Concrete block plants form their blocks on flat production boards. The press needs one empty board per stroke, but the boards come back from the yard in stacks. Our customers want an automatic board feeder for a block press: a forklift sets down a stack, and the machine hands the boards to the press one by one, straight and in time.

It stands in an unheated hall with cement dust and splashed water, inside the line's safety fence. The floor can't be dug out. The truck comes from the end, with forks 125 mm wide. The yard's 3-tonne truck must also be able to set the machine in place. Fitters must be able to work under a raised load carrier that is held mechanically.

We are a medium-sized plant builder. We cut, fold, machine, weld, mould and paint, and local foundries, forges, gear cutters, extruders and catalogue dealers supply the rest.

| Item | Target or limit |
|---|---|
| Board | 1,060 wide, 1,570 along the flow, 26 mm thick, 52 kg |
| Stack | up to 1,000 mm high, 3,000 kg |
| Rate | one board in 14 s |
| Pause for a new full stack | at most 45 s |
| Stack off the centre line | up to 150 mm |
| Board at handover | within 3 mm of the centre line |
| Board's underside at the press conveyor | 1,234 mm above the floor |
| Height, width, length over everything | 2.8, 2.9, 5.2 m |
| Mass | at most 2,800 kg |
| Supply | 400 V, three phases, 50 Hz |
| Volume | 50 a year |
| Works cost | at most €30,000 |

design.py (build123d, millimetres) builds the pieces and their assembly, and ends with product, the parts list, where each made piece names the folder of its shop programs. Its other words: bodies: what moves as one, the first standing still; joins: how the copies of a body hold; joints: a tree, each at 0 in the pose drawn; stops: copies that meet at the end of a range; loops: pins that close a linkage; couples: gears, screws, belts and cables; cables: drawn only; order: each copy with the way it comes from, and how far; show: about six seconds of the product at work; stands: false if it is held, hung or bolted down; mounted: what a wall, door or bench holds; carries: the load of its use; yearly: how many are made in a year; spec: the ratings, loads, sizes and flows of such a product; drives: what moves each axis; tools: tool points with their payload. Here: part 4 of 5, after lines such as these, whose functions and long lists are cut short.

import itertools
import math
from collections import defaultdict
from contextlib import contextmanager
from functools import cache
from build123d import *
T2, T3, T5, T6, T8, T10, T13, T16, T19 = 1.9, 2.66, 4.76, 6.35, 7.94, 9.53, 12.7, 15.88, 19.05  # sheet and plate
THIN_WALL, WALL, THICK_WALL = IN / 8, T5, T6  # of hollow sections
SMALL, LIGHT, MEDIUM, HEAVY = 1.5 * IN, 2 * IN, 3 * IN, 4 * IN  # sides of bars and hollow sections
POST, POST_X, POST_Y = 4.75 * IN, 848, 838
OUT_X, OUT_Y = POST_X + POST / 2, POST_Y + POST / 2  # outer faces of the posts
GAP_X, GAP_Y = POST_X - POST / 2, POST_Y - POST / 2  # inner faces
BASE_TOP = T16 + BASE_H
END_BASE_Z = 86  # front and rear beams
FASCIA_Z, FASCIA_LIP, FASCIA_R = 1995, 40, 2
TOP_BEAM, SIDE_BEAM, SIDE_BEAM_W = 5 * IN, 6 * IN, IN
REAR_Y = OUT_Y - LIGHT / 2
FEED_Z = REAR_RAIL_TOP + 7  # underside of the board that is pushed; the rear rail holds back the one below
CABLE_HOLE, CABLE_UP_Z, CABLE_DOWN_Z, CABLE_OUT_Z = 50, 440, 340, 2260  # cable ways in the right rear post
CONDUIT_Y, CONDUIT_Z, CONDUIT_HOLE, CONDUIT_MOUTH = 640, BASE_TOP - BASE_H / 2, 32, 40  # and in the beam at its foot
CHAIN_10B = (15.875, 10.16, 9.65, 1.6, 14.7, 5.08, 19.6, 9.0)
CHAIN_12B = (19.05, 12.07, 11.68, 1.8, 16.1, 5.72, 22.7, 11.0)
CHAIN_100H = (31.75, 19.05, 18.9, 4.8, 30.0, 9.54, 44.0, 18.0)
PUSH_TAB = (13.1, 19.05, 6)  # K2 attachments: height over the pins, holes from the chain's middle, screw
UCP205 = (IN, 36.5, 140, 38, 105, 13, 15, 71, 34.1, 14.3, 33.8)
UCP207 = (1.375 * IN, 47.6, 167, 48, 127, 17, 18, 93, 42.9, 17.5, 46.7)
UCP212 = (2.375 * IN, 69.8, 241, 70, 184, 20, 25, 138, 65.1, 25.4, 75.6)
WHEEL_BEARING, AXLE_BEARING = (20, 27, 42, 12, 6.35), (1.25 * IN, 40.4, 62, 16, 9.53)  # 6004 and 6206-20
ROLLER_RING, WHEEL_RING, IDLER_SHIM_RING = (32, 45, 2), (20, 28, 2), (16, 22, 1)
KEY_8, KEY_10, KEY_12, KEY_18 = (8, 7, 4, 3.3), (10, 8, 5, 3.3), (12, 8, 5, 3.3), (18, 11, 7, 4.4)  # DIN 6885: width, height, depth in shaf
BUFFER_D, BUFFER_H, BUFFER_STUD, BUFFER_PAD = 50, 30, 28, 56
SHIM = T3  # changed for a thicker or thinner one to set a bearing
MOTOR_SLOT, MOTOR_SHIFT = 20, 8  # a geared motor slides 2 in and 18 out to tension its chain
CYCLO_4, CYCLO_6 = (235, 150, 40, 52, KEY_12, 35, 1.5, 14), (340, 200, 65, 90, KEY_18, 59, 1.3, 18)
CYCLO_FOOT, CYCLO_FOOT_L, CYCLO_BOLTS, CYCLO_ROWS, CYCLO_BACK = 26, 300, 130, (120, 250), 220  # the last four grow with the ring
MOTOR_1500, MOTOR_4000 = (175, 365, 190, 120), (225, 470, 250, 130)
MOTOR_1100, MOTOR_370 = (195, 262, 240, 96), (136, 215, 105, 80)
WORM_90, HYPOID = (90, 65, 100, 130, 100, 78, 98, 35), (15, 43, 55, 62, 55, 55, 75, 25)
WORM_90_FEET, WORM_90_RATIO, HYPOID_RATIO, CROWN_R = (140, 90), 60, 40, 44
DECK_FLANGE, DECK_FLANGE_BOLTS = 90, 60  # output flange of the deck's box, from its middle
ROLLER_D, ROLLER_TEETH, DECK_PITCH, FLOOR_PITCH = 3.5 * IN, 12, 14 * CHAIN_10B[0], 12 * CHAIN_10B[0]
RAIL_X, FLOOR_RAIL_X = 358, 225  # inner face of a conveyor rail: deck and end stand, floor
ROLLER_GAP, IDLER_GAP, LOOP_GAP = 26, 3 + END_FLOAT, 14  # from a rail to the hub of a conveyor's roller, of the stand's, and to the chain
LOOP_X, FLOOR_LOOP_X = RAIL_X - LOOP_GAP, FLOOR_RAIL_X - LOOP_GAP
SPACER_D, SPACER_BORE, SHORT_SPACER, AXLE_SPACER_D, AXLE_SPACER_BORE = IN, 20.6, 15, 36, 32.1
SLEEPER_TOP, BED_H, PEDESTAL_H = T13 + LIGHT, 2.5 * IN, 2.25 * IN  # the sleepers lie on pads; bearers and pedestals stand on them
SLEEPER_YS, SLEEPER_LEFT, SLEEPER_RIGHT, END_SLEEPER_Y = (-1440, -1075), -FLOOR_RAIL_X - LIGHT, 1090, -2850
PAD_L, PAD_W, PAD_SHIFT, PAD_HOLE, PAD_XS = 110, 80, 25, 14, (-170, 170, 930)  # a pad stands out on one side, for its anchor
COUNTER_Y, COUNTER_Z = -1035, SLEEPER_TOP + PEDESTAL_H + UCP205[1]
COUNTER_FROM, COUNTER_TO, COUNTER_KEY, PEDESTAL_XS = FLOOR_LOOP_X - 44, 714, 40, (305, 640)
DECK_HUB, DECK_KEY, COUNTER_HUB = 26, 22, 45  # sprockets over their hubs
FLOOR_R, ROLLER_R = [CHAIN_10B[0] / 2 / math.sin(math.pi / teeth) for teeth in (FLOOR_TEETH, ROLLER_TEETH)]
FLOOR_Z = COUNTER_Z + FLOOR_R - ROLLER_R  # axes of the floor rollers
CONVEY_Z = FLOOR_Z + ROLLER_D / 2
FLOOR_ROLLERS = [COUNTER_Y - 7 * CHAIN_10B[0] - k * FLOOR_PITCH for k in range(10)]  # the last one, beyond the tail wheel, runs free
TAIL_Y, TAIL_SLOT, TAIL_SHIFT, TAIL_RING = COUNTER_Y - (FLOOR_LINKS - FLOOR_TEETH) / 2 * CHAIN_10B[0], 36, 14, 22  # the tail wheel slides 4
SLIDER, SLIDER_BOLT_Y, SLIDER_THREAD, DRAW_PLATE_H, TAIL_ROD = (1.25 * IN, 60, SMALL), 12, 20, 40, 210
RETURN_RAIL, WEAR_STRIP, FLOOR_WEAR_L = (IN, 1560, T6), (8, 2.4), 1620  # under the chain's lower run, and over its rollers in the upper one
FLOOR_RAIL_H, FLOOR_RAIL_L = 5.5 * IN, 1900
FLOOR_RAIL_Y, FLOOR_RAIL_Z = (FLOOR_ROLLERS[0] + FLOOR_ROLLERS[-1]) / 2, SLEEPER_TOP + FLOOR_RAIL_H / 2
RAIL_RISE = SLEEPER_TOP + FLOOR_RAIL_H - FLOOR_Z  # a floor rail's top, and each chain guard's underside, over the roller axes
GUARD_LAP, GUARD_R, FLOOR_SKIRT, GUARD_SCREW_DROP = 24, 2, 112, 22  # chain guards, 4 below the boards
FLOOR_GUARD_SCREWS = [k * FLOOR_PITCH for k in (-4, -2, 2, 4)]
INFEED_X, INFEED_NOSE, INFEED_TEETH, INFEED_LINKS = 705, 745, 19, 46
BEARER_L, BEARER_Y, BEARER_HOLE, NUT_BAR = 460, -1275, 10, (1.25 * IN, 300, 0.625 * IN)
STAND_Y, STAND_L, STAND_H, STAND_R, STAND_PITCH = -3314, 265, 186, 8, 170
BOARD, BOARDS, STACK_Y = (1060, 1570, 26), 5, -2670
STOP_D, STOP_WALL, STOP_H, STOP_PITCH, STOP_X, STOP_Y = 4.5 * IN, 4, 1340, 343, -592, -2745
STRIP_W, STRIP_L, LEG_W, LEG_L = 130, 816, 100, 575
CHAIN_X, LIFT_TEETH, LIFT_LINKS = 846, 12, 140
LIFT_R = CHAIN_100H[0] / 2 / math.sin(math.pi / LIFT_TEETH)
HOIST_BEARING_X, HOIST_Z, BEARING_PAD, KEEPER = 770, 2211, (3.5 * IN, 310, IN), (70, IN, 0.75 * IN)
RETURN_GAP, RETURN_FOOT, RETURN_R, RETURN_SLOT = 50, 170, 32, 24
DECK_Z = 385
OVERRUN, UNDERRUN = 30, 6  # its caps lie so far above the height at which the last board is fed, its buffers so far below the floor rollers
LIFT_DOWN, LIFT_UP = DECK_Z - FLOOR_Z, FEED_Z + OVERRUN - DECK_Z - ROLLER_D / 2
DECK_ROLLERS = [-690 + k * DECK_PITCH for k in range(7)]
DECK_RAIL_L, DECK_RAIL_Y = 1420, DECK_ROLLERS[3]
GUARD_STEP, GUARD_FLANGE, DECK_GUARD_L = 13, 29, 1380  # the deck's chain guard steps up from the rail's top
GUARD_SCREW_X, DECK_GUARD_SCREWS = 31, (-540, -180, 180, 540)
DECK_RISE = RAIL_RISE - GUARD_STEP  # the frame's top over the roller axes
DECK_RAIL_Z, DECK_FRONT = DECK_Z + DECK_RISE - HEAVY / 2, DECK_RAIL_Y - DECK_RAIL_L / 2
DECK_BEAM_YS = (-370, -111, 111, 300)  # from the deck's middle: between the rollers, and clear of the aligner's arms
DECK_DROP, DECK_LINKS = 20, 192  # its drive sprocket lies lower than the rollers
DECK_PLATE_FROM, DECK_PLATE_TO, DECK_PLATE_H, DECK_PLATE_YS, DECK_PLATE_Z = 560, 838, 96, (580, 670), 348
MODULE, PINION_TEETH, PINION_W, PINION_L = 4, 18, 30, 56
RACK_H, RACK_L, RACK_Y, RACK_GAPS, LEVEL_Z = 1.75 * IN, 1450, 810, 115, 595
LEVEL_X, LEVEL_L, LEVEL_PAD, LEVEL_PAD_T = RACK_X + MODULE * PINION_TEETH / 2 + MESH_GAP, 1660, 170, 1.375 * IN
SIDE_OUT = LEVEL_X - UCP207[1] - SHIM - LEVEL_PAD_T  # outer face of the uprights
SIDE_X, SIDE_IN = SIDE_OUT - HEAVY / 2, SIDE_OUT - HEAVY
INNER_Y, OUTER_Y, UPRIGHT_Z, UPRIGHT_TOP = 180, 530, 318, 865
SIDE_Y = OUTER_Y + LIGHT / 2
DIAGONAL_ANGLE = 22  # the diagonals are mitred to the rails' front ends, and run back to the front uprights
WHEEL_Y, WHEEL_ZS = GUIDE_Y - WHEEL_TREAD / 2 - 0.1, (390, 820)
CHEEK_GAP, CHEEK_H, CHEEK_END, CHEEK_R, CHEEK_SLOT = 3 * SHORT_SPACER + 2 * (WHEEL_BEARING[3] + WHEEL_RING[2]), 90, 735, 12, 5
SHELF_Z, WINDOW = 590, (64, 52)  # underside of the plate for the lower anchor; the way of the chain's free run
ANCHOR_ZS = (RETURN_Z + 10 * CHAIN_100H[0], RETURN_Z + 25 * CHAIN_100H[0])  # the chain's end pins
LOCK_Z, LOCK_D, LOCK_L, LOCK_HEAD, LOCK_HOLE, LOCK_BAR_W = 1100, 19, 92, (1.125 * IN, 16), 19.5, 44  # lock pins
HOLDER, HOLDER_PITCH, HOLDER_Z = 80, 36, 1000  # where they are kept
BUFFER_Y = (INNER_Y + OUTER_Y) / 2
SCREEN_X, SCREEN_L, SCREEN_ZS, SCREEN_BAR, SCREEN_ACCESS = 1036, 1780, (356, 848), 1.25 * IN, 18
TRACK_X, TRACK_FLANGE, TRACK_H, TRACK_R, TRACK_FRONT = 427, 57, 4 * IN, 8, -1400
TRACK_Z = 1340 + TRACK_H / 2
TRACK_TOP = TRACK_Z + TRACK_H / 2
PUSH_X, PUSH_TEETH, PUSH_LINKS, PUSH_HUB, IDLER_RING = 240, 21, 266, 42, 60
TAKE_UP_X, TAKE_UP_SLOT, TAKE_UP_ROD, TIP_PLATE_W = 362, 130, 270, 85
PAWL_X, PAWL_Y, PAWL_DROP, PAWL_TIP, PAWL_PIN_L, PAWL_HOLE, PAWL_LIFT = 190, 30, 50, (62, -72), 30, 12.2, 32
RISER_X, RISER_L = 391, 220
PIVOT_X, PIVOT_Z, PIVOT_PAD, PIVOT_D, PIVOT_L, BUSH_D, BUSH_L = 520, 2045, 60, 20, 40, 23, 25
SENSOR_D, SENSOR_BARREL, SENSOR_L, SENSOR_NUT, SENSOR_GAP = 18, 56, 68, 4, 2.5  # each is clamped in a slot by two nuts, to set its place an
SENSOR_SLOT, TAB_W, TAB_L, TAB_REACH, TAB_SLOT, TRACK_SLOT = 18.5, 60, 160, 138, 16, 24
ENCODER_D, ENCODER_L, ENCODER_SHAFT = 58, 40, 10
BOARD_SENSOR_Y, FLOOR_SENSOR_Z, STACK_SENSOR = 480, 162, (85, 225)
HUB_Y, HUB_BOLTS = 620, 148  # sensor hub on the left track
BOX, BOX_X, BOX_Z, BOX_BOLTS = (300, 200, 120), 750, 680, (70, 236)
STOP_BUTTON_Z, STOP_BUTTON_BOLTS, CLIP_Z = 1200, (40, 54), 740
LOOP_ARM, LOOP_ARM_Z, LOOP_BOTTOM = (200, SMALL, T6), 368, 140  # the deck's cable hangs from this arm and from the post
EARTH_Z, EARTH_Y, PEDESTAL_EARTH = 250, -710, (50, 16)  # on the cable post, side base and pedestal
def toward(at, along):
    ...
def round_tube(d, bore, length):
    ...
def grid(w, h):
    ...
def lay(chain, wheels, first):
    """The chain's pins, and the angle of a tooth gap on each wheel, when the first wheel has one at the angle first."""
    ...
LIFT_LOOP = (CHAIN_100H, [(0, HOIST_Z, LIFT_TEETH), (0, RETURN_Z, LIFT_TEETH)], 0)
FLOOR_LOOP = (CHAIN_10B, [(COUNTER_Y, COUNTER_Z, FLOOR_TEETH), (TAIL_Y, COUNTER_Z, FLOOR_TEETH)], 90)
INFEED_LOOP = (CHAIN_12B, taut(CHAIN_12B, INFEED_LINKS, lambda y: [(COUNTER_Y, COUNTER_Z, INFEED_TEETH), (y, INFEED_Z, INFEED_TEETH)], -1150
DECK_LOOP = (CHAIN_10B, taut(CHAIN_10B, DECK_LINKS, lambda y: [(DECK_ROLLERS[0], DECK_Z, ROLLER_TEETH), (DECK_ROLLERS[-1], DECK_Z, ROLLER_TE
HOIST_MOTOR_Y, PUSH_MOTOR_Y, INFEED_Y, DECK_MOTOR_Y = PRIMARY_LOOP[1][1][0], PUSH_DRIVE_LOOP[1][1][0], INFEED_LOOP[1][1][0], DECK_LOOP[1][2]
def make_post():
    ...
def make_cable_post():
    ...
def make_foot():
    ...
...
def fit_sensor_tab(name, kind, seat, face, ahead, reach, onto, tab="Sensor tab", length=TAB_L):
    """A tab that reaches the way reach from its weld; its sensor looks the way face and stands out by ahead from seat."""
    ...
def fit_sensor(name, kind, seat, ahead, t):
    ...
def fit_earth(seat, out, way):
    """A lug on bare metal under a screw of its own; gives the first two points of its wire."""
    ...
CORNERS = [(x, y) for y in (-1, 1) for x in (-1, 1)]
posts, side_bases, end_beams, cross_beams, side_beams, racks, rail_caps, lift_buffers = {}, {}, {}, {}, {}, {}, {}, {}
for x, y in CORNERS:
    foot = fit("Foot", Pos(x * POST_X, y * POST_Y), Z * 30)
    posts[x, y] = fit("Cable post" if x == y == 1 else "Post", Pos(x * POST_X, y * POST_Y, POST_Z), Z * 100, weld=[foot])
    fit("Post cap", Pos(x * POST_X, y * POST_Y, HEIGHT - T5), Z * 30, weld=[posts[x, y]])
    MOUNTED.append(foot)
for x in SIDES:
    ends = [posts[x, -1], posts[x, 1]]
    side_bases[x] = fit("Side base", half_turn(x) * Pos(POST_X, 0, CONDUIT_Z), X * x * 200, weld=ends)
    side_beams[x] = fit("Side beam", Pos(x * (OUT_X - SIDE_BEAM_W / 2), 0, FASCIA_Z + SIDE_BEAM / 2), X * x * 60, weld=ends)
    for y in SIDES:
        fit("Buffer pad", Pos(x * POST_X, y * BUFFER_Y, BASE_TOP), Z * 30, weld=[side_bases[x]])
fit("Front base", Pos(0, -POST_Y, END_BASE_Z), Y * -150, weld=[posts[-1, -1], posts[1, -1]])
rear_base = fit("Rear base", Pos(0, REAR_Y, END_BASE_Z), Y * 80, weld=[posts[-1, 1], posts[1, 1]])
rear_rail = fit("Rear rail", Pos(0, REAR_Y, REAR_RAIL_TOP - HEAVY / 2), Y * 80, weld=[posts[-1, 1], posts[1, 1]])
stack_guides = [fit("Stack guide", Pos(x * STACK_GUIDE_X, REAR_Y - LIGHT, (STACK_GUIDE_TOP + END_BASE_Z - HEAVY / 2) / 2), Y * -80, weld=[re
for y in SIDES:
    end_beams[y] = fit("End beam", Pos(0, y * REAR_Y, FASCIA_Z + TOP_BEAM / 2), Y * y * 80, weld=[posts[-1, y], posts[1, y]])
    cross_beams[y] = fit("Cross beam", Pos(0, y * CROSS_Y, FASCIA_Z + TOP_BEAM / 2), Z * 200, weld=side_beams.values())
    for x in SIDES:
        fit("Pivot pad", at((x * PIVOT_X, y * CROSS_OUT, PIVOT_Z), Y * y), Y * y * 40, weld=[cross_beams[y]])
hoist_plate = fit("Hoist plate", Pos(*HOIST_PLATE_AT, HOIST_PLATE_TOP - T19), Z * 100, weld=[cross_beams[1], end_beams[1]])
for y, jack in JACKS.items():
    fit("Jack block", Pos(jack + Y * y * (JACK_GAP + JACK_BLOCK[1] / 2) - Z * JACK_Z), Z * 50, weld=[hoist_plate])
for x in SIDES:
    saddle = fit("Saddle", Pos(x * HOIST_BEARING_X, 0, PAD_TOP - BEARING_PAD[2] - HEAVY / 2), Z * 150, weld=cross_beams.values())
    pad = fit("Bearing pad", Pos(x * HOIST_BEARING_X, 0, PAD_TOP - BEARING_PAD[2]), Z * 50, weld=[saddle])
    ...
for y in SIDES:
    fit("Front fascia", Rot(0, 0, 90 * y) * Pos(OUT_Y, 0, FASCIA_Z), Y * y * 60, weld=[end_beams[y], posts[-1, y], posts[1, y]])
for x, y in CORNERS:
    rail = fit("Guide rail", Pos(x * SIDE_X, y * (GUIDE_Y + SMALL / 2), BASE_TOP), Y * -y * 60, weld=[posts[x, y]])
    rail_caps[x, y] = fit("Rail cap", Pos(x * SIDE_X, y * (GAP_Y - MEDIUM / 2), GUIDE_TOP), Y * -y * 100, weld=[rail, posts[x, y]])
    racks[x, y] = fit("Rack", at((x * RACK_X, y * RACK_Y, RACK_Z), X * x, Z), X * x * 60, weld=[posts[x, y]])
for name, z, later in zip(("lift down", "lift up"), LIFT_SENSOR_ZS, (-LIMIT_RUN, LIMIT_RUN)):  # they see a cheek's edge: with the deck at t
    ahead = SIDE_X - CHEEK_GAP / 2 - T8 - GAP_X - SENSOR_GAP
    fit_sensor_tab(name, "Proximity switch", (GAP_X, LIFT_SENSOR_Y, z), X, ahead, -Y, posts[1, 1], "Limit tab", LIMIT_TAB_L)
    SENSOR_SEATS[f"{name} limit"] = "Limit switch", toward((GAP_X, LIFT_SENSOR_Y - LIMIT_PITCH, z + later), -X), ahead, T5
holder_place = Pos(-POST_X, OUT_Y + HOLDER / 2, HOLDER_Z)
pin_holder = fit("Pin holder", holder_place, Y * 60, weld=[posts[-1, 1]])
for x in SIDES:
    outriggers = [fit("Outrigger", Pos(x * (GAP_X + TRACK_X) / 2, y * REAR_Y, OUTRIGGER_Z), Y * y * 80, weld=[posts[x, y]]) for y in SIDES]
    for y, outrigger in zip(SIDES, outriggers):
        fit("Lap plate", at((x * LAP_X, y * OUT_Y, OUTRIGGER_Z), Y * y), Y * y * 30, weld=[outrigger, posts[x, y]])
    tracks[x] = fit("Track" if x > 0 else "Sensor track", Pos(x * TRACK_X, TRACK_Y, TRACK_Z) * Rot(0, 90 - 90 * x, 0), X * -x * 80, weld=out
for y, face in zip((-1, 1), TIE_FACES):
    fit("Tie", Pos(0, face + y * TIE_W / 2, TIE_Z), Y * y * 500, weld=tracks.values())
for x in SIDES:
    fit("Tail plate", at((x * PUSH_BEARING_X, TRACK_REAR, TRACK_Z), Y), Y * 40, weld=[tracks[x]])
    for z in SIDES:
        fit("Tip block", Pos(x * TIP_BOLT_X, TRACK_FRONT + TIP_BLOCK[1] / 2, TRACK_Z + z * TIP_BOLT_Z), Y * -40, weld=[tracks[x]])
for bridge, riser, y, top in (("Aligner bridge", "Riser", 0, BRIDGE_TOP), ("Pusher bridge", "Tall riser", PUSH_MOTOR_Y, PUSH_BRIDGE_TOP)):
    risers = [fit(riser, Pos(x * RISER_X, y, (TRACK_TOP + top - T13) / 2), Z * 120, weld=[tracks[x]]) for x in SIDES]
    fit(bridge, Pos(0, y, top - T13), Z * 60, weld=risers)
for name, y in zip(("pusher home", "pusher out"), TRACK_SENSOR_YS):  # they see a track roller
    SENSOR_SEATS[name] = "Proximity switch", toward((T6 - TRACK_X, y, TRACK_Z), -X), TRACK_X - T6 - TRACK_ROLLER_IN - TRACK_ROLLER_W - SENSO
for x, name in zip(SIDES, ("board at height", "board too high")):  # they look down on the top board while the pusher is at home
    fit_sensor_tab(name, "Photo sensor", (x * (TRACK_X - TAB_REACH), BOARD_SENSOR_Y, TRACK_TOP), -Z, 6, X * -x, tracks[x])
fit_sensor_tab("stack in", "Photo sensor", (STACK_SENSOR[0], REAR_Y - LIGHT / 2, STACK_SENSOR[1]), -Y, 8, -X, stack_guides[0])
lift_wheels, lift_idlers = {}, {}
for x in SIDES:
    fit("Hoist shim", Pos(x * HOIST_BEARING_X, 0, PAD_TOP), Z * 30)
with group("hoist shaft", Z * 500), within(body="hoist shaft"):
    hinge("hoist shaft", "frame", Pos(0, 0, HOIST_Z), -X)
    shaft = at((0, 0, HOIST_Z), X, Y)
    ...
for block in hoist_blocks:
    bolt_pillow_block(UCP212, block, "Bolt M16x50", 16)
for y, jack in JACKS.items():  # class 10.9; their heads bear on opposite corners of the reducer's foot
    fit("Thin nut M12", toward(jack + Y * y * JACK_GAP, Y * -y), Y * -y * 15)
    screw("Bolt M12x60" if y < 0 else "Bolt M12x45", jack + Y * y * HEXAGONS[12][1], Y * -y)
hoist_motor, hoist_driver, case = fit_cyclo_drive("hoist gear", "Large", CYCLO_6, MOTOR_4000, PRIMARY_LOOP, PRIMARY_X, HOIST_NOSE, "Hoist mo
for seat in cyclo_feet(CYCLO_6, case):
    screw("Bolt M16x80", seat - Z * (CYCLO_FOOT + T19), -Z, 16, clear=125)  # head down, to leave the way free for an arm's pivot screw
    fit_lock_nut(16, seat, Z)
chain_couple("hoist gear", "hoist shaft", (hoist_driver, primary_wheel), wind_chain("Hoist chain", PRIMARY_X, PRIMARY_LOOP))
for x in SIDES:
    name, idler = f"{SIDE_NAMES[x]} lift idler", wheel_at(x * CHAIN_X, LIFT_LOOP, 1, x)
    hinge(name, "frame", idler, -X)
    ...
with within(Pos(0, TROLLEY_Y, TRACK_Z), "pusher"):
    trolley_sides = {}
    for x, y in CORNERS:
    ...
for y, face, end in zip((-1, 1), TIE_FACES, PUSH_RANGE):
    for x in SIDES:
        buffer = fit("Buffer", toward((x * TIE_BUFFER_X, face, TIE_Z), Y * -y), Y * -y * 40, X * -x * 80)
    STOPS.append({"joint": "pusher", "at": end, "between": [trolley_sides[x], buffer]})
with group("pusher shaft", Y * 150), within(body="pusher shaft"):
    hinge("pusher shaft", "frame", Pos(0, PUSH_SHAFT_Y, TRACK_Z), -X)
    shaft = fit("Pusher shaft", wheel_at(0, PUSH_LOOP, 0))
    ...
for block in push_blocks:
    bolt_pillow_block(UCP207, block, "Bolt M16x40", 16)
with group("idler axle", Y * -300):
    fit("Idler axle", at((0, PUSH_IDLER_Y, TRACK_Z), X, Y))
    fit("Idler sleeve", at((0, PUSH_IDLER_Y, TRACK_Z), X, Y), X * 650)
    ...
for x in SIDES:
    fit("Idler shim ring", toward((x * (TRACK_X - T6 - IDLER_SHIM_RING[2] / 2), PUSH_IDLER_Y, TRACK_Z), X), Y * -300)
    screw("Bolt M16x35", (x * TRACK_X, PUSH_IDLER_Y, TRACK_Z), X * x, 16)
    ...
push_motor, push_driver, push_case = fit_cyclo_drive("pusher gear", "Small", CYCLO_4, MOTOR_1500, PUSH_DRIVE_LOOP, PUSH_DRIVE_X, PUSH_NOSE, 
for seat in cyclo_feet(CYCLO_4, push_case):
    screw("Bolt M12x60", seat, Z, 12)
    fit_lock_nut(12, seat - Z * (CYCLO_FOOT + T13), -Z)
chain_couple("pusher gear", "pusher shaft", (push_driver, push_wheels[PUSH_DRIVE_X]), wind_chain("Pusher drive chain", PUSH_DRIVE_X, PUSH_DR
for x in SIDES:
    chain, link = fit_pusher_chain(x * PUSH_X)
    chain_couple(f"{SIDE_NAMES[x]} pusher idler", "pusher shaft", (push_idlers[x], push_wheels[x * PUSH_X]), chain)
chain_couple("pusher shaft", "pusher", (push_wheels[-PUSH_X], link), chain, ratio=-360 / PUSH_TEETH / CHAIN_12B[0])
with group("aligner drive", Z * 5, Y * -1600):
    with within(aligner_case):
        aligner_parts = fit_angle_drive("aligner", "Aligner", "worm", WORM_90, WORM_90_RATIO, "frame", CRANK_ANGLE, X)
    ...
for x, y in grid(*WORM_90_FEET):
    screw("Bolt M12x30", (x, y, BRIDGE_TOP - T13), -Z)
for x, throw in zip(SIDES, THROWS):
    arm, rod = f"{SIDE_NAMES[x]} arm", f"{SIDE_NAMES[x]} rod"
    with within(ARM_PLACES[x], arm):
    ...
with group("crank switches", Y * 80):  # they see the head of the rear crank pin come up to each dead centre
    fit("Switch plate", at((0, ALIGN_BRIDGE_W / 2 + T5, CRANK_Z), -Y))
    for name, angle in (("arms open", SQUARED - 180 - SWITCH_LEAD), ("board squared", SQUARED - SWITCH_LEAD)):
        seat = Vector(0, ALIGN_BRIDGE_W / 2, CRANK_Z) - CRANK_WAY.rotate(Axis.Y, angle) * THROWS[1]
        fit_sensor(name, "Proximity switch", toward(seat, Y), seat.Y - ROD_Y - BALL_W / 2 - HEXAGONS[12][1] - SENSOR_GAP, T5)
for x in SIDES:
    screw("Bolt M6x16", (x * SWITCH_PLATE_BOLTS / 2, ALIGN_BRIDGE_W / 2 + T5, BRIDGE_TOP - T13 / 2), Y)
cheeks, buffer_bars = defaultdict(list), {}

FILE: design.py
with within(body="lift"):
    with group("carriage", X * 2000):
        beam_places = [at((0, DECK_RAIL_Y + y, DECK_Z), -Y) for y in DECK_BEAM_YS]
        deck_beams = [fit("Deck beam", beam_places[0])]
        deck_rails = {1: fit("Deck drive rail", Pos(RAIL_X + LIGHT / 2, DECK_RAIL_Y, DECK_RAIL_Z), Z * 120, weld=deck_beams)}
        deck_beams += [fit("Deck beam", place, Z * -120, weld=[deck_rails[1]]) for place in beam_places[1:]]
        deck_rails[-1] = fit("Deck rail", Pos(-RAIL_X - LIGHT / 2, DECK_RAIL_Y, DECK_RAIL_Z) * half_turn(-1), Z * 120, weld=deck_beams)
        for x in SIDES:
            over = Rot(0, 90 - 90 * x, 0)  # the left side's pieces are the right side's, turned over
            diagonal = fit("Diagonal", Pos(x * RAIL_X, DECK_FRONT, DECK_RAIL_Z) * over * Rot(0, 0, DIAGONAL_ANGLE), Z * 120, weld=[deck_rails[x]])
            sill = fit("Sill", Pos(x * (SIDE_IN - LIGHT / 2), (SILL_FRONT + SIDE_Y) / 2, DECK_RAIL_Z) * over, Z * 120, weld=[diagonal, *deck_beams])
            uprights = {y: fit("Upright", Pos(x * SIDE_X, y, (UPRIGHT_Z + UPRIGHT_TOP) / 2), X * x * 120, weld=[sill if y > SILL_FRONT else diagonal]) for y in (-OUTER_Y, -INNER_Y, INNER_Y, OUTER_Y)}
            low, high = SCREEN_ZS[0], UPRIGHT_TOP - LIGHT / 2
            bars = [fit("Side bar", Pos(x * (SIDE_X + out * (HEAVY + T13) / 2), 0, z), X * x * out * 30, weld=uprights.values()) for out, z in ((1, low), (1, high), (-1, high))]
            upside = Pos(0, 0, T16 / 2) * over * Pos(0, 0, -T16 / 2)
            fit("Top plate", Pos(x * SIDE_X, 0, UPRIGHT_TOP) * upside, Z * 30, weld=[*bars[1:], *uprights.values()])
            fit("Shelf", Pos(x * SIDE_X, 0, SHELF_Z) * upside, X * x * 130, weld=[uprights[-INNER_Y], uprights[INNER_Y]])
            for y in SIDES:
                buffer_bars[x, y] = fit("Buffer bar", Pos(x * SIDE_X, y * BUFFER_Y, BASE_TOP + T13 + BUFFER_H + LIFT_DOWN + UNDERRUN), Z * 100, X * x * 150, weld=[uprights[y * INNER_Y], uprights[y * OUTER_Y]])
                fit("Level pad", at((x * SIDE_OUT, y * OUTER_Y, LEVEL_Z), X * x, Z), X * x * 60, weld=[uprights[y * OUTER_Y]])
                for z, bar in zip(SCREEN_ZS, bars):
                    fit("Standoff", toward((x * (SIDE_OUT + T13), y * OUTER_Y, z), X * x), X * x * 120, weld=[bar])
                for z, out in itertools.product(WHEEL_ZS, SIDES):
                    cheeks[x, y].append(fit("Cheek", at((x * SIDE_X + out * (CHEEK_GAP + T8) / 2, y * WHEEL_Y, z), X, Y * y), Y * y * 200, weld=[uprights[y * OUTER_Y]]))
                fit("Lock bar", Pos(x * SIDE_X, y * (CHEEK_END - 1 - LOCK_BAR_W / 2), WHEEL_ZS[0] - CHEEK_H / 2 - T13), Z * -30, weld=cheeks[x, y][:2])
    JOINTS.append({"name": "lift", "type": "slide", "on": "frame", "moves": "lift", "at": [0, 0, DECK_Z], "axis": [0, 0, 1], "range": [-LIFT_DOWN - UNDERRUN, LIFT_UP]})
    STOPS += [{"joint": "lift", "at": -LIFT_DOWN - UNDERRUN, "between": [buffer_bars[1, 1], lift_buffers[1, 1]]}, {"joint": "lift", "at": LIFT_UP, "between": [cheeks[1, 1][-1], rail_caps[1, 1]]}]

    for n, ((x, y), z) in enumerate(itertools.product(CORNERS, WHEEL_ZS)):
        name, place = f"guide wheel {n + 1}", at((x * SIDE_X, y * WHEEL_Y, z), X * x, Y)
        with group(name, Y * -y * 30, Z * 120, X * x * 200), within(place):
            hinge(name, "lift", HERE, -X)
            wheel = fit("Guide wheel", body=name)
            fit_bearing("Bearing", -SHORT_SPACER / 2 - WHEEL_BEARING[3], -Z, wheel, name, "lift")
            fit("Short spacer", HERE, Z * 50)
            fit_bearing("Bearing", SHORT_SPACER / 2, Z, wheel, name, "lift")
            for side in SIDES:
                fit("Short spacer", Pos(0, 0, side * (SHORT_SPACER + WHEEL_BEARING[3])), Z * side * 30)
        with within(place):
            for side in SIDES:
                fit("Wheel shim ring", Pos(0, 0, side * (CHEEK_GAP - WHEEL_RING[2]) / 2), Y * x * 80)
            screw("Axle bolt M20x120", (0, 0, -CHEEK_GAP / 2 - T8), -Z, clear=25)  # drawn up to 100 N m only, for the spacers' sake
            fit("Lock nut M20", Pos(0, 0, CHEEK_GAP / 2 + T8), Z * 40)

    for x in SIDES:
        name = f"{SIDE_NAMES[x]} level shaft"
        with within(half_turn(x) * Pos(LEVEL_X, 0, LEVEL_Z)):
            blocks = [at((0, y * OUTER_Y, 0), Y * y, Z * y) for y in SIDES]
            for y in SIDES:
                fit("Level shim", at((-UCP207[1] - SHIM, y * OUTER_Y, 0), X, Y), X * 30)
            with group(name, X * 150), within(body=name):
                hinge(name, "lift", HERE, Y * -x)
                shaft = fit("Level shaft", at((0, 0, 0), Y, -X))
                for y, block in zip(SIDES, blocks):
                    fit_pillow_block("UCP207", UCP207, block, "lift", 340)
                    with within(at((0, y * (RACK_Y + PINION_W / 2), 0), Y * -y, -X)):
                        pinion = fit("Pinion", HERE, Z * -80)
                        fit("Spring pin", at((0, 0, PINION_PIN), X, Z), X * 70, press=[shaft, pinion])
            for block in blocks:
                bolt_pillow_block(UCP207, block, "Bolt M16x45", 16)
        COUPLES.append({"follows": name, "drive": "lift", "ratio": 360 / (math.pi * MODULE * PINION_TEETH), "between": [pinion, racks[x, -x]]})

    deck_wheels = [fit_roller("Deck", n, "lift", y, DECK_Z, RAIL_X, deck_rails.values()) for n, y in enumerate(DECK_ROLLERS)]
    with group("deck motor mount", X * 30, Y * -150, Z * 150):
        mount = fit("Deck motor plate", at((RAIL_X + LIGHT, DECK_MOTOR_Y + MOTOR_SHIFT, DECK_Z - DECK_DROP), X, Y))
        fit("Cable arm", at((LOOP_ARM_X, CLIP_Y - CLIP_RISE, LOOP_ARM_Z), -Y), X * 30, weld=[mount])
    for y in DECK_PLATE_YS:
        screw("Bolt M12x35", (RAIL_X + LIGHT + T13, y, DECK_PLATE_Z), X, then=[Z * 120])
        fit("Lock nut M12", at((RAIL_X + LIGHT - THICK_WALL, y, DECK_PLATE_Z), -X, Y), X * -17, Y * (DECK_RAIL_Y + DECK_RAIL_L / 2 + 20 - y), X * -60, Z * 150)
    deck_case, deck_turn = at((DECK_CASE_X, DECK_MOTOR_Y, DECK_Z - DECK_DROP), -X, -Z), lay(*DECK_LOOP)[1][2] % (360 / ROLLER_TEETH)
    with within(deck_case):
        deck_parts = fit_angle_drive("deck", "Deck", "hypoid", HYPOID, HYPOID_RATIO, "lift", -90 - deck_turn, -Z)
        put(deck_parts, Z * -100, X * -200)
        hinge("deck", "lift", HERE, -X)
    for y, z in grid(DECK_FLANGE_BOLTS, DECK_FLANGE_BOLTS):
        screw("Bolt M8x30", (RAIL_X + LIGHT, DECK_MOTOR_Y + y, DECK_Z - DECK_DROP + z), -X, 8)
    with within(at((LOOP_X, DECK_MOTOR_Y, DECK_Z - DECK_DROP), X, Y.rotate(Axis.X, deck_turn)), "deck"):
        deck_driver = fit("Deck sprocket", HERE, Z * -50)
        set_screw(HYPOID[7], DECK_HUB / 2, clear=55)
    chain = wind_chain("Deck chain", LOOP_X, DECK_LOOP)
    for n, wheel in enumerate(deck_wheels):
        chain_couple(f"deck roller {n + 1}", "deck", (wheel, deck_driver), chain)
    fit_guard("Deck", (RAIL_X, DECK_RAIL_Y, DECK_Z + DECK_RISE), (-LOOP_GAP, 0, GUARD_STEP), [(GUARD_SCREW_X, y, T2) for y in DECK_GUARD_SCREWS], Z)

CHAIN_ENDS = ("Lower chain end", "Upper chain end")
for x in SIDES:  # each chain runs from the top plate over the hoist's sprocket, down round the idler, and up to the shelf
    anchors = [fit_anchor(f"{SIDE_NAMES[x]} {end} anchor", Vector(x * CHAIN_X, -LIFT_R, z), way, underside)
               for end, z, way, underside in zip(("lower", "upper"), ANCHOR_ZS, (Z, -Z), (SHELF_Z, UPRIGHT_TOP))]
    ends = [copy_of(piece, at((x * CHAIN_X, 0, HOIST_Z), X, Y), "lift", linked=[anchor]) for piece, anchor in zip(CHAIN_ENDS, anchors)]
    chain = wind_chain("Lift chain", x * CHAIN_X, LIFT_LOOP, *ends)
    chain_couple(f"{SIDE_NAMES[x]} lift idler", "hoist shaft", (lift_idlers[x], lift_wheels[x]), chain, ratio=1)
# The second of this pair is no wheel but the chain's end, which moves with the carriage
chain_couple("hoist shaft", "lift", (lift_wheels[-1], ends[1]), chain, ratio=360 / LIFT_TEETH / CHAIN_100H[0])

# Floor conveyor

sleepers = []
for y, piece, right, side in ((END_SLEEPER_Y, "End sleeper", -SLEEPER_LEFT, 1), (SLEEPER_YS[0], "Sleeper", SLEEPER_RIGHT, 1), (SLEEPER_YS[1], "Sleeper", SLEEPER_RIGHT, -1)):
    sleepers.append(fit(piece, Pos((SLEEPER_LEFT + right) / 2, y, SLEEPER_TOP - LIGHT / 2), Z * 80))
    for x in [x for x in PAD_XS if x < right]:
        MOUNTED.append(fit("Floor pad", Pos(x, y + side * PAD_SHIFT) * half_turn(side), Y * side * 80, weld=sleepers[-1:]))
floor_rails = {x: fit("Floor drive rail" if x > 0 else "Floor rail", Pos(x * (FLOOR_RAIL_X + LIGHT / 2), FLOOR_RAIL_Y, FLOOR_RAIL_Z) * half_turn(x), Z * 150, weld=sleepers) for x in SIDES}
RAIL_FRONT, RETURN_RAIL_Z = FLOOR_RAIL_Y - FLOOR_RAIL_L / 2, COUNTER_Z - FLOOR_R - CHAIN_10B[4] / 2 - 1 - RETURN_RAIL[2] / 2
fit("Return rail", Pos(FLOOR_RAIL_X - RETURN_RAIL[0] / 2, FLOOR_ROLLERS[4], RETURN_RAIL_Z), X * -40, weld=[floor_rails[1]])
fit("Draw plate", at((FLOOR_RAIL_X + LIGHT / 2, RAIL_FRONT, COUNTER_Z), -Y), Y * -30, weld=[floor_rails[1]])
FLOOR_SENSOR = (TAB_REACH - FLOOR_RAIL_X, FLOOR_ROLLERS[0] - FLOOR_PITCH / 2, FLOOR_SENSOR_Z)
fit_sensor_tab("stack waiting", "Photo sensor", FLOOR_SENSOR, Z, 8, X, floor_rails[-1])
for row in CYCLO_ROWS:
    fit("Bearer", Pos(INFEED_NOSE + row, BEARER_Y, SLEEPER_TOP + BED_H / 2), Z * 80, weld=sleepers[1:])
for x in PEDESTAL_XS:
    fit("Pedestal", at((x, COUNTER_Y, SLEEPER_TOP), Z, Y), Z * 80, weld=sleepers[2:])
fit("Slider", Pos(SLIDER_X, TAIL_Y - SLIDER_BOLT_Y, COUNTER_Z), Z * -50, Y * -260)
with group("tail wheel", X * -60), within(at((FLOOR_LOOP_X, TAIL_Y, COUNTER_Z), -X, Y)):
    hinge("tail wheel", "frame", HERE, -X)
    tail_wheel = copy_of("Tail wheel", Rot(0, 0, -lay(*FLOOR_LOOP)[1][1]), "tail wheel")
    put([tail_wheel, copy_of("Tail wheel ring")])
    fit("Washer M16", toward((0, 0, -TAIL_RING / 2), -Z), Z * -20)
screw("Bolt M16x50", (FLOOR_LOOP_X - TAIL_RING / 2, TAIL_Y, COUNTER_Z), -X)
screw(f"Take-up rod M12x{TAIL_ROD}", (SLIDER_X, TAIL_Y - SLIDER_BOLT_Y - SLIDER[1] / 2 + SLIDER_THREAD - 2 - TAIL_ROD, COUNTER_Z), -Y)
fit_take_up_nuts(Vector(SLIDER_X, RAIL_FRONT - T10, COUNTER_Z))
floor_wheels = [fit_roller("Floor", n, "frame", y, FLOOR_Z, FLOOR_RAIL_X, floor_rails.values(), driven=y > TAIL_Y) for n, y in enumerate(FLOOR_ROLLERS)]
counter_blocks = [at((x, COUNTER_Y, COUNTER_Z), X, Y) for x in PEDESTAL_XS]
with group("countershaft", Z * 150), within(body="countershaft"):
    hinge("countershaft", "frame", Pos(0, COUNTER_Y, COUNTER_Z), -X)
    shaft = wheel_at(COUNTER_FROM, FLOOR_LOOP, 0)
    fit("Countershaft", shaft)
    for block, slide in zip(counter_blocks, (-190, 120)):
        fit_pillow_block("UCP205", UCP205, block, "frame", slide)
    counter_wheels = []
    for x, end, wheel, key_x in zip((FLOOR_LOOP_X, INFEED_X), SIDES, ("Floor sprocket", "Countershaft sprocket"), COUNTER_KEY_XS):
        with within(shaft):
            fit_key("Countershaft key", UCP205[0], KEY_8, key_x - COUNTER_FROM)
        with within(wheel_at(x, FLOOR_LOOP, 0, -1)):
            counter_wheels.append(fit(wheel, HERE, Z * end * 60))
            set_screw(UCP205[0], COUNTER_HUB / 2)
for block in counter_blocks:
    bolt_pillow_block(UCP205, block, "Bolt M10x35", 10)
for row in CYCLO_ROWS:
    fit("Nut bar", Pos(INFEED_NOSE + row, INFEED_Y, SLEEPER_TOP + BED_H - WALL - NUT_BAR[2]), Y * -420)
infeed_motor, infeed_driver, infeed_case = fit_cyclo_drive("infeed", "Small", CYCLO_4, MOTOR_1500, INFEED_LOOP, INFEED_X, INFEED_NOSE, "Motor sprocket", PUSH_HUB, Z * 300)
for seat in cyclo_feet(CYCLO_4, infeed_case):
    screw("Bolt M12x50", seat, Z, 12)
chain_couple("countershaft", "infeed", (counter_wheels[1], infeed_driver), wind_chain("Infeed chain", INFEED_X, INFEED_LOOP))
chain = wind_chain("Floor chain", FLOOR_LOOP_X, FLOOR_LOOP)
chain_couple("tail wheel", "countershaft", (tail_wheel, counter_wheels[0]), chain)
for n, wheel in enumerate(floor_wheels[:-1]):
    chain_couple(f"floor roller {n + 1}", "countershaft", (wheel, counter_wheels[0]), chain)
fit_guard("Floor", (FLOOR_RAIL_X, FLOOR_RAIL_Y, FLOOR_Z + RAIL_RISE), (-LOOP_GAP, FLOOR_PITCH / 2, 0), [(LIGHT + T2, y, -GUARD_SCREW_DROP) for y in FLOOR_GUARD_SCREWS], X)

# End stand and backstop

stand = fit("Stand", Pos(0, STAND_Y), Z * 200)
fit("Stand web", at((0, STAND_Y + STAND_L / 2, T6), -Y), Z * 200, weld=[stand])
for n, y in enumerate(SIDES):
    fit_roller("Stand", n, "frame", STAND_Y + y * STAND_PITCH / 2, FLOOR_Z, RAIL_X, [stand], driven=False)
with within(Pos(STOP_X, STOP_Y)):
    strip = fit("Base strip", HERE, Z * 30)
    tubes = {k: fit("Stop tube", Pos(0, k * STOP_PITCH, STOP_H / 2), Z * 100, weld=[strip]) for k in (-1, 0, 1)}
    fit("Top strip", Pos(0, 0, STOP_H - T8), Z * 30, weld=tubes.values())
    for k in SIDES:
        leg = fit("Stop leg", Pos(-(STRIP_W + LEG_L) / 2, k * STOP_PITCH), Z * 30, weld=[strip])
        fit("Stop brace", at((-STOP_D / 2, k * STOP_PITCH, T8), -Y), X * -100, weld=[leg, tubes[k]])
        MOUNTED.append(leg)
MOUNTED += [stand, strip]

# Electrics, lock pins, mesh guards and the stack

for name, seat in SENSOR_SEATS.items():
    fit_sensor(name, *seat)
hub_place = at((-TRACK_X, HUB_Y, TRACK_Z), -X, Y)
with within(hub_place):
    fit("Sensor hub", HERE, Z * 50)
    for x in SIDES:
        screw("Cap screw M5x16", (x * HUB_BOLTS / 2, 0, 8), Z)
box_place = at((BOX_X, OUT_Y, BOX_Z), Y)  # its glands point down
with within(box_place):
    plugs = [copy_of(name, at((BOX[0] / 2, PLUG_Y, size[0]), X, Z)) for name, size in PLUGS.items()]
    put([copy_of("Terminal box"), copy_of("Terminal rail"), copy_of("Terminal lid"), *plugs], Z * 150)
    for x, y in grid(*BOX_BOLTS):
        screw("Bolt M6x16", (x + POST_X - BOX_X, y, T10), Z)
    for x, z, thread in GLANDS:
        fit(f"Gland M{thread}", toward((x, BOX[1] / 2, z), Y), Y * 30)
with within(at((POST_X, OUT_Y, STOP_BUTTON_Z), Y, -X)):
    fit("Stop base", HERE, Z * 40)
    for x, y in grid(*STOP_BUTTON_BOLTS)[::3]:
        screw("Cap screw M4x8", (x, y, STATION_WALL), Z, clear=30)
    fit("Gland M20", at((0, -STATION / 2, STATION_BASE / 2), -Y), Y * -30)
    put([copy_of("Stop lid"), copy_of("Stop button")], Z * 60)
for seat, out in (((POST_X, OUT_Y, CABLE_DOWN_Z), Y), ((POST_X, OUT_Y, CABLE_UP_Z), Y), ((GAP_X, POST_Y, CABLE_OUT_Z), -X)):
    fit("Post grommet", toward(seat, out), out * 30, snap=[posts[1, 1]])
CONDUIT_X = POST_X - HEAVY / 2
for y in SIDES:
    fit("Base grommet", toward((CONDUIT_X, y * CONDUIT_Y, CONDUIT_Z), -X), X * -30, snap=[side_bases[1]])
fit_clip(at((GAP_X, CLIP_Y, CLIP_Z), -X, Y))
with within(body="lift"):
    fit_clip(at((LOOP_CLIP_X, CLIP_Y - CLIP_RISE, LOOP_ARM_Z), Y, -X))
EARTHS = {"supply": fit_earth((POST_X, OUT_Y, EARTH_Z), Y, -X), "base": fit_earth((CONDUIT_X, EARTH_Y, CONDUIT_Z), -X, -Y),
          "conveyor": fit_earth((PEDESTAL_XS[1] + SMALL / 2, COUNTER_Y + PEDESTAL_EARTH[0], SLEEPER_TOP + PEDESTAL_EARTH[1]), X, -Z)}
for x, y in grid(HOLDER_PITCH, HOLDER_PITCH):  # in use, one goes into the hole in each guide rail
    fit("Lock pin", holder_place * Pos(x, y, T6), Z * 110, rests=[pin_holder])

for x in SIDES:
    with within(half_turn(x) * at((SCREEN_X, 0, sum(SCREEN_ZS) / 2), X, Y), "lift"):
        with group(f"{SIDE_NAMES[x]} mesh guard", Z * 100):
            rails = [fit("Screen rail", Pos(0, (SCREEN_H - SCREEN_BAR) / 2))]
            ends = [fit("Screen end", Rot(0, 0, 90 * side) * Pos(0, (SCREEN_L - SCREEN_BAR) / 2), Z * 50, weld=rails) for side in SIDES]
            rails.append(fit("Screen rail", half_turn(-1) * Pos(0, (SCREEN_H - SCREEN_BAR) / 2), Z * 50, weld=ends))
            fit("Mesh", HERE, Z * 50, weld=rails + ends)
        for y, z in grid(2 * OUTER_Y, SCREEN_H - SCREEN_BAR):
            screw("Cap screw M10x20", (y, z, THIN_WALL - SCREEN_BAR / 2), Z, clear=35)

below = []
for n in range(BOARDS):
    body = "stack" if n < BOARDS - 1 else "top board"
    below = [fit("Board", Pos(0, STACK_Y, CONVEY_Z + n * BOARD[2]), Z * 100, body=body, rests=below * (body == "stack"))]

STACK_RUN, STACK_RISE, STACK_RADIUS = REAR_Y - 1.5 * LIGHT - BOARD[1] / 2 - STACK_Y, FEED_Z - CONVEY_Z - (BOARDS - 1) * BOARD[2], 100000
FORK_REACH = 3000
STACK_SWING = math.degrees(STACK_RISE / (STACK_RADIUS - RAIL_X + ROLLER_GAP))
JOINTS.append({"name": "stack", "type": "turn-slide", "on": "frame", "moves": "stack", "at": [STACK_RADIUS, STACK_Y, FEED_Z + (BOARD[2] - STACK_RISE) / 2], "axis": [0, 1, 0],
               "range": {"slide": [-FORK_REACH, STACK_RUN], "turn": [0, STACK_SWING]}, "after": {"lift": -LIFT_DOWN}, "loose": True})
# The pusher takes a board right out. Past half its length it lies on the press's conveyor, which is left out, so its range ends there
JOINTS.append({"name": "top board", "type": "slide", "on": "stack", "moves": "top board", "at": [0, STACK_Y, CONVEY_Z + BOARDS * BOARD[2]], "axis": [0, 1, 0], "range": [0, BOARD[1] / 2], "loose": True})



CABLES = []

BUNDLE = [Vector(0, 0)] + [Vector(13.5, 0).rotate(Axis.Z, 60 * k) for k in range(6)]  # places side by side in the post's grommets


def run(body, d, corners):
    """A cable's points on one body. It bends on four diameters or more, unless a corner gives its radius as a fourth number."""
    radii, corners = [(*corner, 4 * d)[3] for corner in corners], [Vector(*list(corner)[:3]) for corner in corners]
    ways = [(b - a).normalized() for a, b in zip(corners, corners[1:])]
    through = [(corners[0], ways[0])]
    for radius, last, corner, following, before, after in zip(radii[1:], corners, corners[1:], corners[2:], ways, ways[1:]):
        angle, room = before.get_angle(after), min((corner - last).length, (following - corner).length)
        cut = max(radius * math.tan(math.radians(angle) / 2), min(0.4 * room, 60) if angle < 75 and room > 90 else 0)
        through += [(corner - before * cut, before), (corner + after * cut, after)]
    return [[body, listed(place), listed(way)] for place, way in [*through, (corners[-1], ways[-1])]]


def cable(d, *corners, finish="black rubber", carried=()):
    """The corners under carried ride on the carriage."""
    CABLES.append({"d": d, "finish": finish, "through": run("frame", d, corners) + (run("lift", d, carried) if carried else [])})


def from_box(n, z):
    """From a terminal down through the nth gland."""
    x, out, _ = GLANDS[n]
    return [(BOX_X + x, OUT_Y + out, BOX_Z - 24), (BOX_X + x, OUT_Y + out, z)]


def up_the_post(n, k):
    """From the nth gland into the cable post and out at its top, at the kth place of the bundle."""
    a, b, _ = BUNDLE[k]
    x, y, low, high = POST_X + a, POST_Y + b, CABLE_UP_Z + b, CABLE_OUT_Z + a
    return [*from_box(n, low), (x, OUT_Y + 12, low), (x, y, low), (x, y, high), (GAP_X - 110, y, high)]


def through_the_base(n, k, end):
    """From the nth gland down the cable post into the side base, and out at its front or rear grommet."""
    a, b, _ = BUNDLE[k] * 0.65
    x, high, low, y = POST_X + a, CABLE_DOWN_Z + b, CONDUIT_Z + b, end * CONDUIT_Y - a
    return [*from_box(n, high), (x, OUT_Y + 12, high), (x, POST_Y - b, high), (x, POST_Y - b, low), (x, y, low), (700 + 2 * a, y, low)]


def into_motor(kind, size, n=0):
    place, (middle, way, mouth) = PLACES[f"{kind} motor housing"][n], terminal(size)
    return [(place * Pos(middle + way * along)).position for along in (mouth + 48, -size[3] / 8)]


def from_sensor(name, out=30):
    return [(SENSOR_PLACES[name] * Pos(0, 0, SENSOR_L + along)).position for along in (-10, out)]


def into_hub(n, out):
    return [(hub_place * Pos(HUB_PORTS[n], 0, along)).position for along in (38 + out, 26)]


hoist_lead, pusher_lead, infeed_lead = into_motor("Large", MOTOR_4000), into_motor("Small", MOTOR_1500), into_motor("Small", MOTOR_1500, 1)
encoder_socket = (PLACES["Encoder"][0] * Pos(0, ENCODER_D / 2 - 12, MOTOR_4000[1] + ENCODER_L - 10)).position
OVER_BEAMS, OVER_TRACK, OVER_SLEEPER, UNDER_BASE = FASCIA_Z + TOP_BEAM + 8, TRACK_TOP + 4, SLEEPER_TOP + 8, END_BASE_Z - HEAVY / 2 - 6
cable(12, *up_the_post(4, 0), (560, 848, hoist_lead[0].Z), (hoist_lead[0].X, 848, hoist_lead[0].Z), *hoist_lead)
cable(10, *up_the_post(3, 5), (600, 780, OVER_BEAMS), (600, 130, OVER_BEAMS), (120, 130, OVER_BEAMS), (150, 130, 2035), (215, 130, 1965), (270, 130, 1820),
      (285, 150, 1680), (211, 215, 1680), (211, 215, 1771), into_motor("Aligner", MOTOR_1100)[1])
cable(8, *up_the_post(2, 4), (480, 872, OVER_BEAMS), (-700, 872, OVER_BEAMS), (-700, -70, OVER_BEAMS), (-700, -30, 1900), (-700, 110, 1830), (-700, 270, 1860),
      (-700, 420, 1965), (-690, 575, 1900), *into_hub(0, 150))
cable(10, *up_the_post(5, 6), (500, 862, OVER_BEAMS), (-280, 862, OVER_BEAMS), (-400, 815, OVER_BEAMS), (-400, 815, pusher_lead[0].Z), (-400, pusher_lead[0].Y, pusher_lead[0].Z), *pusher_lead)
cable(6, *up_the_post(14, 1), (520, 853, OVER_BEAMS), (encoder_socket.X, 853, OVER_BEAMS), (encoder_socket.X, encoder_socket.Y, OVER_BEAMS), encoder_socket)
# The deck's lead is a cable made for moving. It hangs straight down from a clip at each end, behind the boards, in a loop of ten diameters' radius
LOOP_R, LOOP_ARCH = (CLIP_X - LOOP_CLIP_X) / 2, DECK_Z + ROLLER_D / 2 - 10
cable(CLIP_D, *from_box(0, 500), (CLIP_X, 887, 500), (CLIP_X, 887, CLIP_Z + 90, 30), (CLIP_X, CLIP_Y, CLIP_Z + 90, 30), (CLIP_X, CLIP_Y, LOOP_BOTTOM, LOOP_R - 1), (CLIP_X - LOOP_R, CLIP_Y, LOOP_BOTTOM),
      carried=[(LOOP_CLIP_X, CLIP_Y, LOOP_ARM_Z - CLIP_W), (LOOP_CLIP_X, CLIP_Y, LOOP_ARCH), (LOOP_CLIP_X, 760, LOOP_ARCH), *into_motor("Deck", MOTOR_370)])
BESIDE_BEARER, BESIDE_SLEEPER = INFEED_NOSE + CYCLO_ROWS[1] + 32, SLEEPER_YS[1] + 32
cable(10, *through_the_base(1, 0, -1), (700, -760, UNDER_BASE), (700, -995, UNDER_BASE), (BESIDE_BEARER, -995, OVER_SLEEPER), (BESIDE_BEARER, -1300, OVER_SLEEPER),
      (infeed_lead[0].X, infeed_lead[0].Y, OVER_SLEEPER), infeed_lead[1], finish="#d9d6d0 rubber")
STATION_Y, BESIDE_POST, BESIDE_RISER = OUT_Y + STATION_BASE / 2, OUT_X + 5, -RISER_X - SMALL / 2 - 5
cable(7, *from_box(6, 510), (BESIDE_POST, 940, 510), (BESIDE_POST, 875, 510), (BESIDE_POST, 875, 900), (BESIDE_POST, STATION_Y, 960), (POST_X, STATION_Y, 1060), (POST_X, STATION_Y, STOP_BUTTON_Z - 15))
for name, n, k in (("lift down", 10, 3), ("lift down limit", 11, 2)):
    cable(5, *through_the_base(n, k, 1), *from_sensor(name)[::-1])
for name, n, k, y in (("lift up", 12, 3, 800), ("lift up limit", 13, 2, 793)):
    cable(5, *up_the_post(n, k), (730, y, 2200), (GAP_X - 4, y, 2000), (GAP_X - 4, y, 1850), *from_sensor(name)[::-1])
cable(5, *through_the_base(9, 4, -1), (682, -760, UNDER_BASE), (682, BESIDE_SLEEPER, UNDER_BASE), (10, BESIDE_SLEEPER, UNDER_BASE), (FLOOR_SENSOR[0], BESIDE_SLEEPER, OVER_SLEEPER),
      *from_sensor("stack waiting", 31)[::-1])
cable(5, *from_sensor("stack in"), (150, OUT_Y + 4, 125), (624, OUT_Y + 4, 125), *from_box(7, 300)[::-1])
cable(5, *from_sensor("board squared"), (300, 240, 1640), (288, 125, 1820), (230, 125, 1975), (140, 110, 2060), (85, 110, 2020), (20, 110, 2060), (-600, -150, 2050), (-600, -80, 1960),
      (-600, 100, 2070), (-620, 130, OVER_BEAMS), (-640, 480, OVER_BEAMS), (-640, 584, 1900), *into_hub(1, 110))
cable(5, *from_sensor("arms open"), (-330, 240, 1500), (-395, 300, OVER_TRACK + 8), (-395, 602, OVER_TRACK + 8), (-500, 602, OVER_TRACK + 8), *into_hub(2, 35))
cable(5, *from_sensor("pusher home"), (-511, -1000, 1460), (BESIDE_RISER, -930, OVER_TRACK + 14), (BESIDE_RISER, 620, OVER_TRACK + 14), (-510, 620, OVER_TRACK + 14), *into_hub(3, 45))
cable(5, *from_sensor("pusher out"), (-511, 928, 1460), (-518, 674, 1460), *into_hub(6, 53))
cable(5, *from_sensor("board at height"), (-200, 560, 1534), (-530, 656, 1520), *into_hub(5, 65))
cable(5, *from_sensor("board too high"), (-555, 638, 1500), *into_hub(4, 90))
for out, *_ in PLUGS.values():
    cable(14, *[(box_place * Pos(x, along, out)).position for x, along in ((BOX[0] / 2, 35), (90, 35), (50, 24))])
EARTH = "#9acd32 plastic"  # green and yellow, 6 mm2
cable(3.8, *EARTHS["supply"], *from_box(8, EARTH_Z)[::-1], finish=EARTH)
cable(3.8, *EARTHS["base"], (720, -770, UNDER_BASE), (670, -850, UNDER_BASE), (662, -960, UNDER_BASE), *EARTHS["conveyor"][::-1], finish=EARTH)


def copies(name, piece):
    return [place * piece for place in PLACES[name]]


if __name__ == "__main__":
    assembly = Compound(children=[
        *copies("Foot", make_foot()),  # Foot
        *copies("Post", make_post()),  # Post
        *copies("Post cap", make_post_cap()),  # Post cap
        *copies("Cable post", make_cable_post()),  # Cable post
        *copies("Side base", make_side_base()),  # Side base
        *copies("Side beam", make_side_beam()),  # Side beam
        *copies("Buffer pad", make_buffer_pad()),  # Buffer pad
        *copies("Front base", make_front_base()),  # Front base
        *copies("Rear base", make_rear_base()),  # Rear base
        *copies("Rear rail", make_rear_rail()),  # Rear rail
        *copies("Stack guide", make_stack_guide()),  # Stack guide
        *copies("End beam", make_end_beam()),  # End beam
        *copies("Cross beam", make_cross_beam()),  # Cross beam
        *copies("Pivot pad", make_pivot_pad()),  # Pivot pad
        *copies("Hoist plate", make_hoist_plate()),  # Hoist plate
        *copies("Jack block", make_jack_block()),  # Jack block
        *copies("Saddle", make_saddle()),  # Saddle
        *copies("Bearing pad", make_bearing_pad()),  # Bearing pad
        *copies("Keeper", make_keeper()),  # Keeper
        *copies("Return bracket", make_return_bracket()),  # Return bracket
        *copies("Entry guide", make_entry_guide()),  # Entry guide
        *copies("Side fascia", make_side_fascia()),  # Side fascia
        *copies("Front fascia", make_front_fascia()),  # Front fascia
        *copies("Guide rail", make_guide_rail()),  # Guide rail
        *copies("Rail cap", make_rail_cap()),  # Rail cap
        *copies("Rack", make_rack()),  # Rack
        *copies("Limit tab", make_limit_tab()),  # Limit tab
        *copies("Pin holder", make_pin_holder()),  # Pin holder
        *copies("Sensor tab", make_sensor_tab()),  # Sensor tab
        *copies("Outrigger", make_outrigger()),  # Outrigger
        *copies("Lap plate", make_lap_plate()),  # Lap plate
        *copies("Track", make_track()),  # Track
        *copies("Sensor track", make_sensor_track()),  # Sensor track
        *copies("Tie", make_tie()),  # Tie
        *copies("Tail plate", make_tail_plate()),  # Tail plate
        *copies("Tip block", make_tip_block()),  # Tip block
        *copies("Riser", make_riser()),  # Riser
        *copies("Aligner bridge", make_aligner_bridge()),  # Aligner bridge
        *copies("Tall riser", make_tall_riser()),  # Tall riser
        *copies("Pusher bridge", make_pusher_bridge()),  # Pusher bridge
        *copies("Hoist shim", make_hoist_shim()),  # Hoist shim
        *copies("Hoist shaft", make_hoist_shaft()),  # Hoist shaft
        *copies("Hoist key", parallel_key(*KEYS["Hoist key"])),  # Hoist key
        *copies("Hoist sprocket", sprocket(*SPROCKETS["Hoist sprocket"])),  # Hoist sprocket
        *copies("Set screw M8x8", make_set_screw()),  # Set screw M8x8
        *copies("UCP212 housing", pillow_block(UCP212)),  # UCP212 housing
        *copies("UCP212 ring", pillow_ring(UCP212)),  # UCP212 ring
        *copies("Lift key", parallel_key(*KEYS["Lift key"])),  # Lift key
        *copies("Lift sprocket", sprocket(*SPROCKETS["Lift sprocket"])),  # Lift sprocket
        *copies("Washer M16", washer(16)),  # Washer M16
        *copies("Bolt M16x50", hex_bolt(16, 50)),  # Bolt M16x50
        *copies("Thin nut M12", nut(12, 6)),  # Thin nut M12
        *copies("Bolt M12x35", hex_bolt(12, 35)),  # Bolt M12x35
        *copies("Large reducer case", cyclo_case(CYCLO_6)),  # Large reducer case
        *copies("Large reducer output", cyclo_output(CYCLO_6)),  # Large reducer output
        *copies("Large motor housing", motor_housing(MOTOR_4000)),  # Large motor housing
        *copies("Large motor rotor", cyclo_rotor(CYCLO_6, MOTOR_4000)),  # Large motor rotor
        *copies("Large motor cowl", motor_cowl(MOTOR_4000)),  # Large motor cowl
        *copies("Large reducer disc", cyclo_disc(CYCLO_6)),  # Large reducer disc
        *copies("Brake", make_brake()),  # Brake
        *copies("Brake disc", make_brake_disc()),  # Brake disc
        *copies("Encoder", make_encoder()),  # Encoder
        *copies("Hoist motor sprocket", sprocket(*SPROCKETS["Hoist motor sprocket"])),  # Hoist motor sprocket
        *copies("Bolt M16x80", hex_bolt(16, 80)),  # Bolt M16x80
        *copies("Lock nut M16", lock_nut(16)),  # Lock nut M16
        *copies("Hoist chain", roller_chain(CHAINS["Hoist chain"])),  # Hoist chain
        *copies("Lift chain", make_lift_chain()),  # Lift chain
        *copies("Lower chain end", make_lower_chain_end()),  # Lower chain end
        *copies("Upper chain end", make_upper_chain_end()),  # Upper chain end
        *copies("Lift idler", sprocket(CHAIN_100H, LIFT_TEETH, IDLER_RIM + 0.1, 70, 30)),  # Lift idler
        *copies("Lift idler ring", round_tube(IDLER_RIM, 16, RETURN_GAP - 2 * IDLER_SHIM_RING[2])),  # Lift idler ring
        *copies("Idler shim ring", shim_ring(IDLER_SHIM_RING)),  # Idler shim ring
        *copies("Nut M16", nut(16)),  # Nut M16
        *copies("Buffer", make_buffer()),  # Buffer
        *copies("Track roller", make_track_roller()),  # Track roller
        *copies("Track roller hub", make_track_roller_hub()),  # Track roller hub
        *copies("Trolley beam", make_trolley_beam()),  # Trolley beam
        *copies("Trolley side", make_trolley_side()),  # Trolley side
        *copies("Chain block", make_chain_block()),  # Chain block
        *copies("Pawl lug", make_pawl_lug()),  # Pawl lug
        *copies("Pawl", make_pawl()),  # Pawl
        *copies("Pawl pin", shoulder_screw(12, PAWL_PIN_L, 10, 16, 18, 8, 6)),  # Pawl pin
        *copies("Lock nut M10", lock_nut(10)),  # Lock nut M10
        *copies("Bolt M16x45", hex_bolt(16, 45)),  # Bolt M16x45
        *copies("Pusher shaft", make_pusher_shaft()),  # Pusher shaft
        *copies("Pusher sprocket", sprocket(*SPROCKETS["Pusher sprocket"])),  # Pusher sprocket
        *copies("Spring pin", make_spring_pin()),  # Spring pin
        *copies("Pusher drive sprocket", sprocket(*SPROCKETS["Pusher drive sprocket"])),  # Pusher drive sprocket
        *copies("UCP207 housing", pillow_block(UCP207)),  # UCP207 housing
        *copies("UCP207 ring", pillow_ring(UCP207)),  # UCP207 ring
        *copies("Bolt M16x40", hex_bolt(16, 40)),  # Bolt M16x40
        *copies("Idler axle", make_idler_axle()),  # Idler axle
        *copies("Idler sleeve", make_idler_sleeve()),  # Idler sleeve
        *copies("Pusher idler", sprocket(CHAIN_12B, PUSH_TEETH, UCP207[10] + 0.1, 84, 28)),  # Pusher idler
        *copies("Pusher idler ring", locking_ring(UCP207[0], UCP207[10], IDLER_RING / 2, IDLER_RING / 2)),  # Pusher idler ring
        *copies("Bolt M16x35", hex_bolt(16, 35)),  # Bolt M16x35
        *copies("Tip plate", make_tip_plate()),  # Tip plate
        *copies("Bolt M10x30", hex_bolt(10, 30)),  # Bolt M10x30
        *copies("Take-up rod M12x270", shank(12, TAKE_UP_ROD)),  # Take-up rod M12x270
        *copies("Nut M12", nut(12)),  # Nut M12
        *copies("Small reducer case", cyclo_case(CYCLO_4)),  # Small reducer case
        *copies("Small reducer output", cyclo_output(CYCLO_4)),  # Small reducer output
        *copies("Small motor housing", motor_housing(MOTOR_1500)),  # Small motor housing
        *copies("Small motor rotor", cyclo_rotor(CYCLO_4, MOTOR_1500)),  # Small motor rotor
        *copies("Small motor cowl", motor_cowl(MOTOR_1500)),  # Small motor cowl
        *copies("Small reducer disc", cyclo_disc(CYCLO_4)),  # Small reducer disc
        *copies("Motor sprocket", sprocket(*SPROCKETS["Motor sprocket"])),  # Motor sprocket
        *copies("Washer M12", washer(12)),  # Washer M12
        *copies("Bolt M12x60", hex_bolt(12, 60)),  # Bolt M12x60
        *copies("Lock nut M12", lock_nut(12)),  # Lock nut M12
        *copies("Pusher drive chain", roller_chain(CHAINS["Pusher drive chain"])),  # Pusher drive chain
        *copies("Pusher attachment", attachment(CHAIN_12B, PUSH_TAB)),  # Pusher attachment
        *copies("Pusher chain", roller_chain(CHAINS["Pusher chain"])),  # Pusher chain
        *copies("Cap screw M6x16", socket_screw(6, 16, 10, 6, 5)),  # Cap screw M6x16
        *copies("Aligner worm case", make_aligner_case()),  # Aligner worm case
        *copies("Aligner worm output", make_aligner_output()),  # Aligner worm output
        *copies("Aligner motor housing", motor_housing(MOTOR_1100)),  # Aligner motor housing
        *copies("Aligner motor rotor", make_aligner_rotor()),  # Aligner motor rotor
        *copies("Aligner motor cowl", motor_cowl(MOTOR_1100)),  # Aligner motor cowl
        *copies("Crank", make_crank()),  # Crank
        *copies("Bolt M12x30", hex_bolt(12, 30)),  # Bolt M12x30
        *copies("Arm", make_arm()),  # Arm
        *copies("Rung", make_rung()),  # Rung
        *copies("Stile", make_stile()),  # Stile
        *copies("Arm eye", make_arm_eye()),  # Arm eye
        *copies("Bush", make_bush()),  # Bush
        *copies("Pivot screw", shoulder_screw(PIVOT_D, PIVOT_L, 16, 22, 30, 14, 10)),  # Pivot screw
        *copies("Rod", make_rod()),  # Rod
        *copies("Rod end", make_rod_end()),  # Rod end
        *copies("Rod end ball", make_rod_end_ball()),  # Rod end ball
        *copies("Rod spacer", make_rod_spacer()),  # Rod spacer
        *copies("Bolt M12x45", hex_bolt(12, 45)),  # Bolt M12x45
        *copies("Bolt M12x50", hex_bolt(12, 50)),  # Bolt M12x50
        *copies("Bolt M12x55", hex_bolt(12, 55)),  # Bolt M12x55
        *copies("Switch plate", make_switch_plate()),  # Switch plate

        *copies("Proximity switch", make_sensor()),  # Proximity switch
        *copies("Sensor nut", make_sensor_nut()),  # Sensor nut
        *copies("Bolt M6x16", hex_bolt(6, 16)),  # Bolt M6x16
        *copies("Deck beam", make_deck_beam()),  # Deck beam
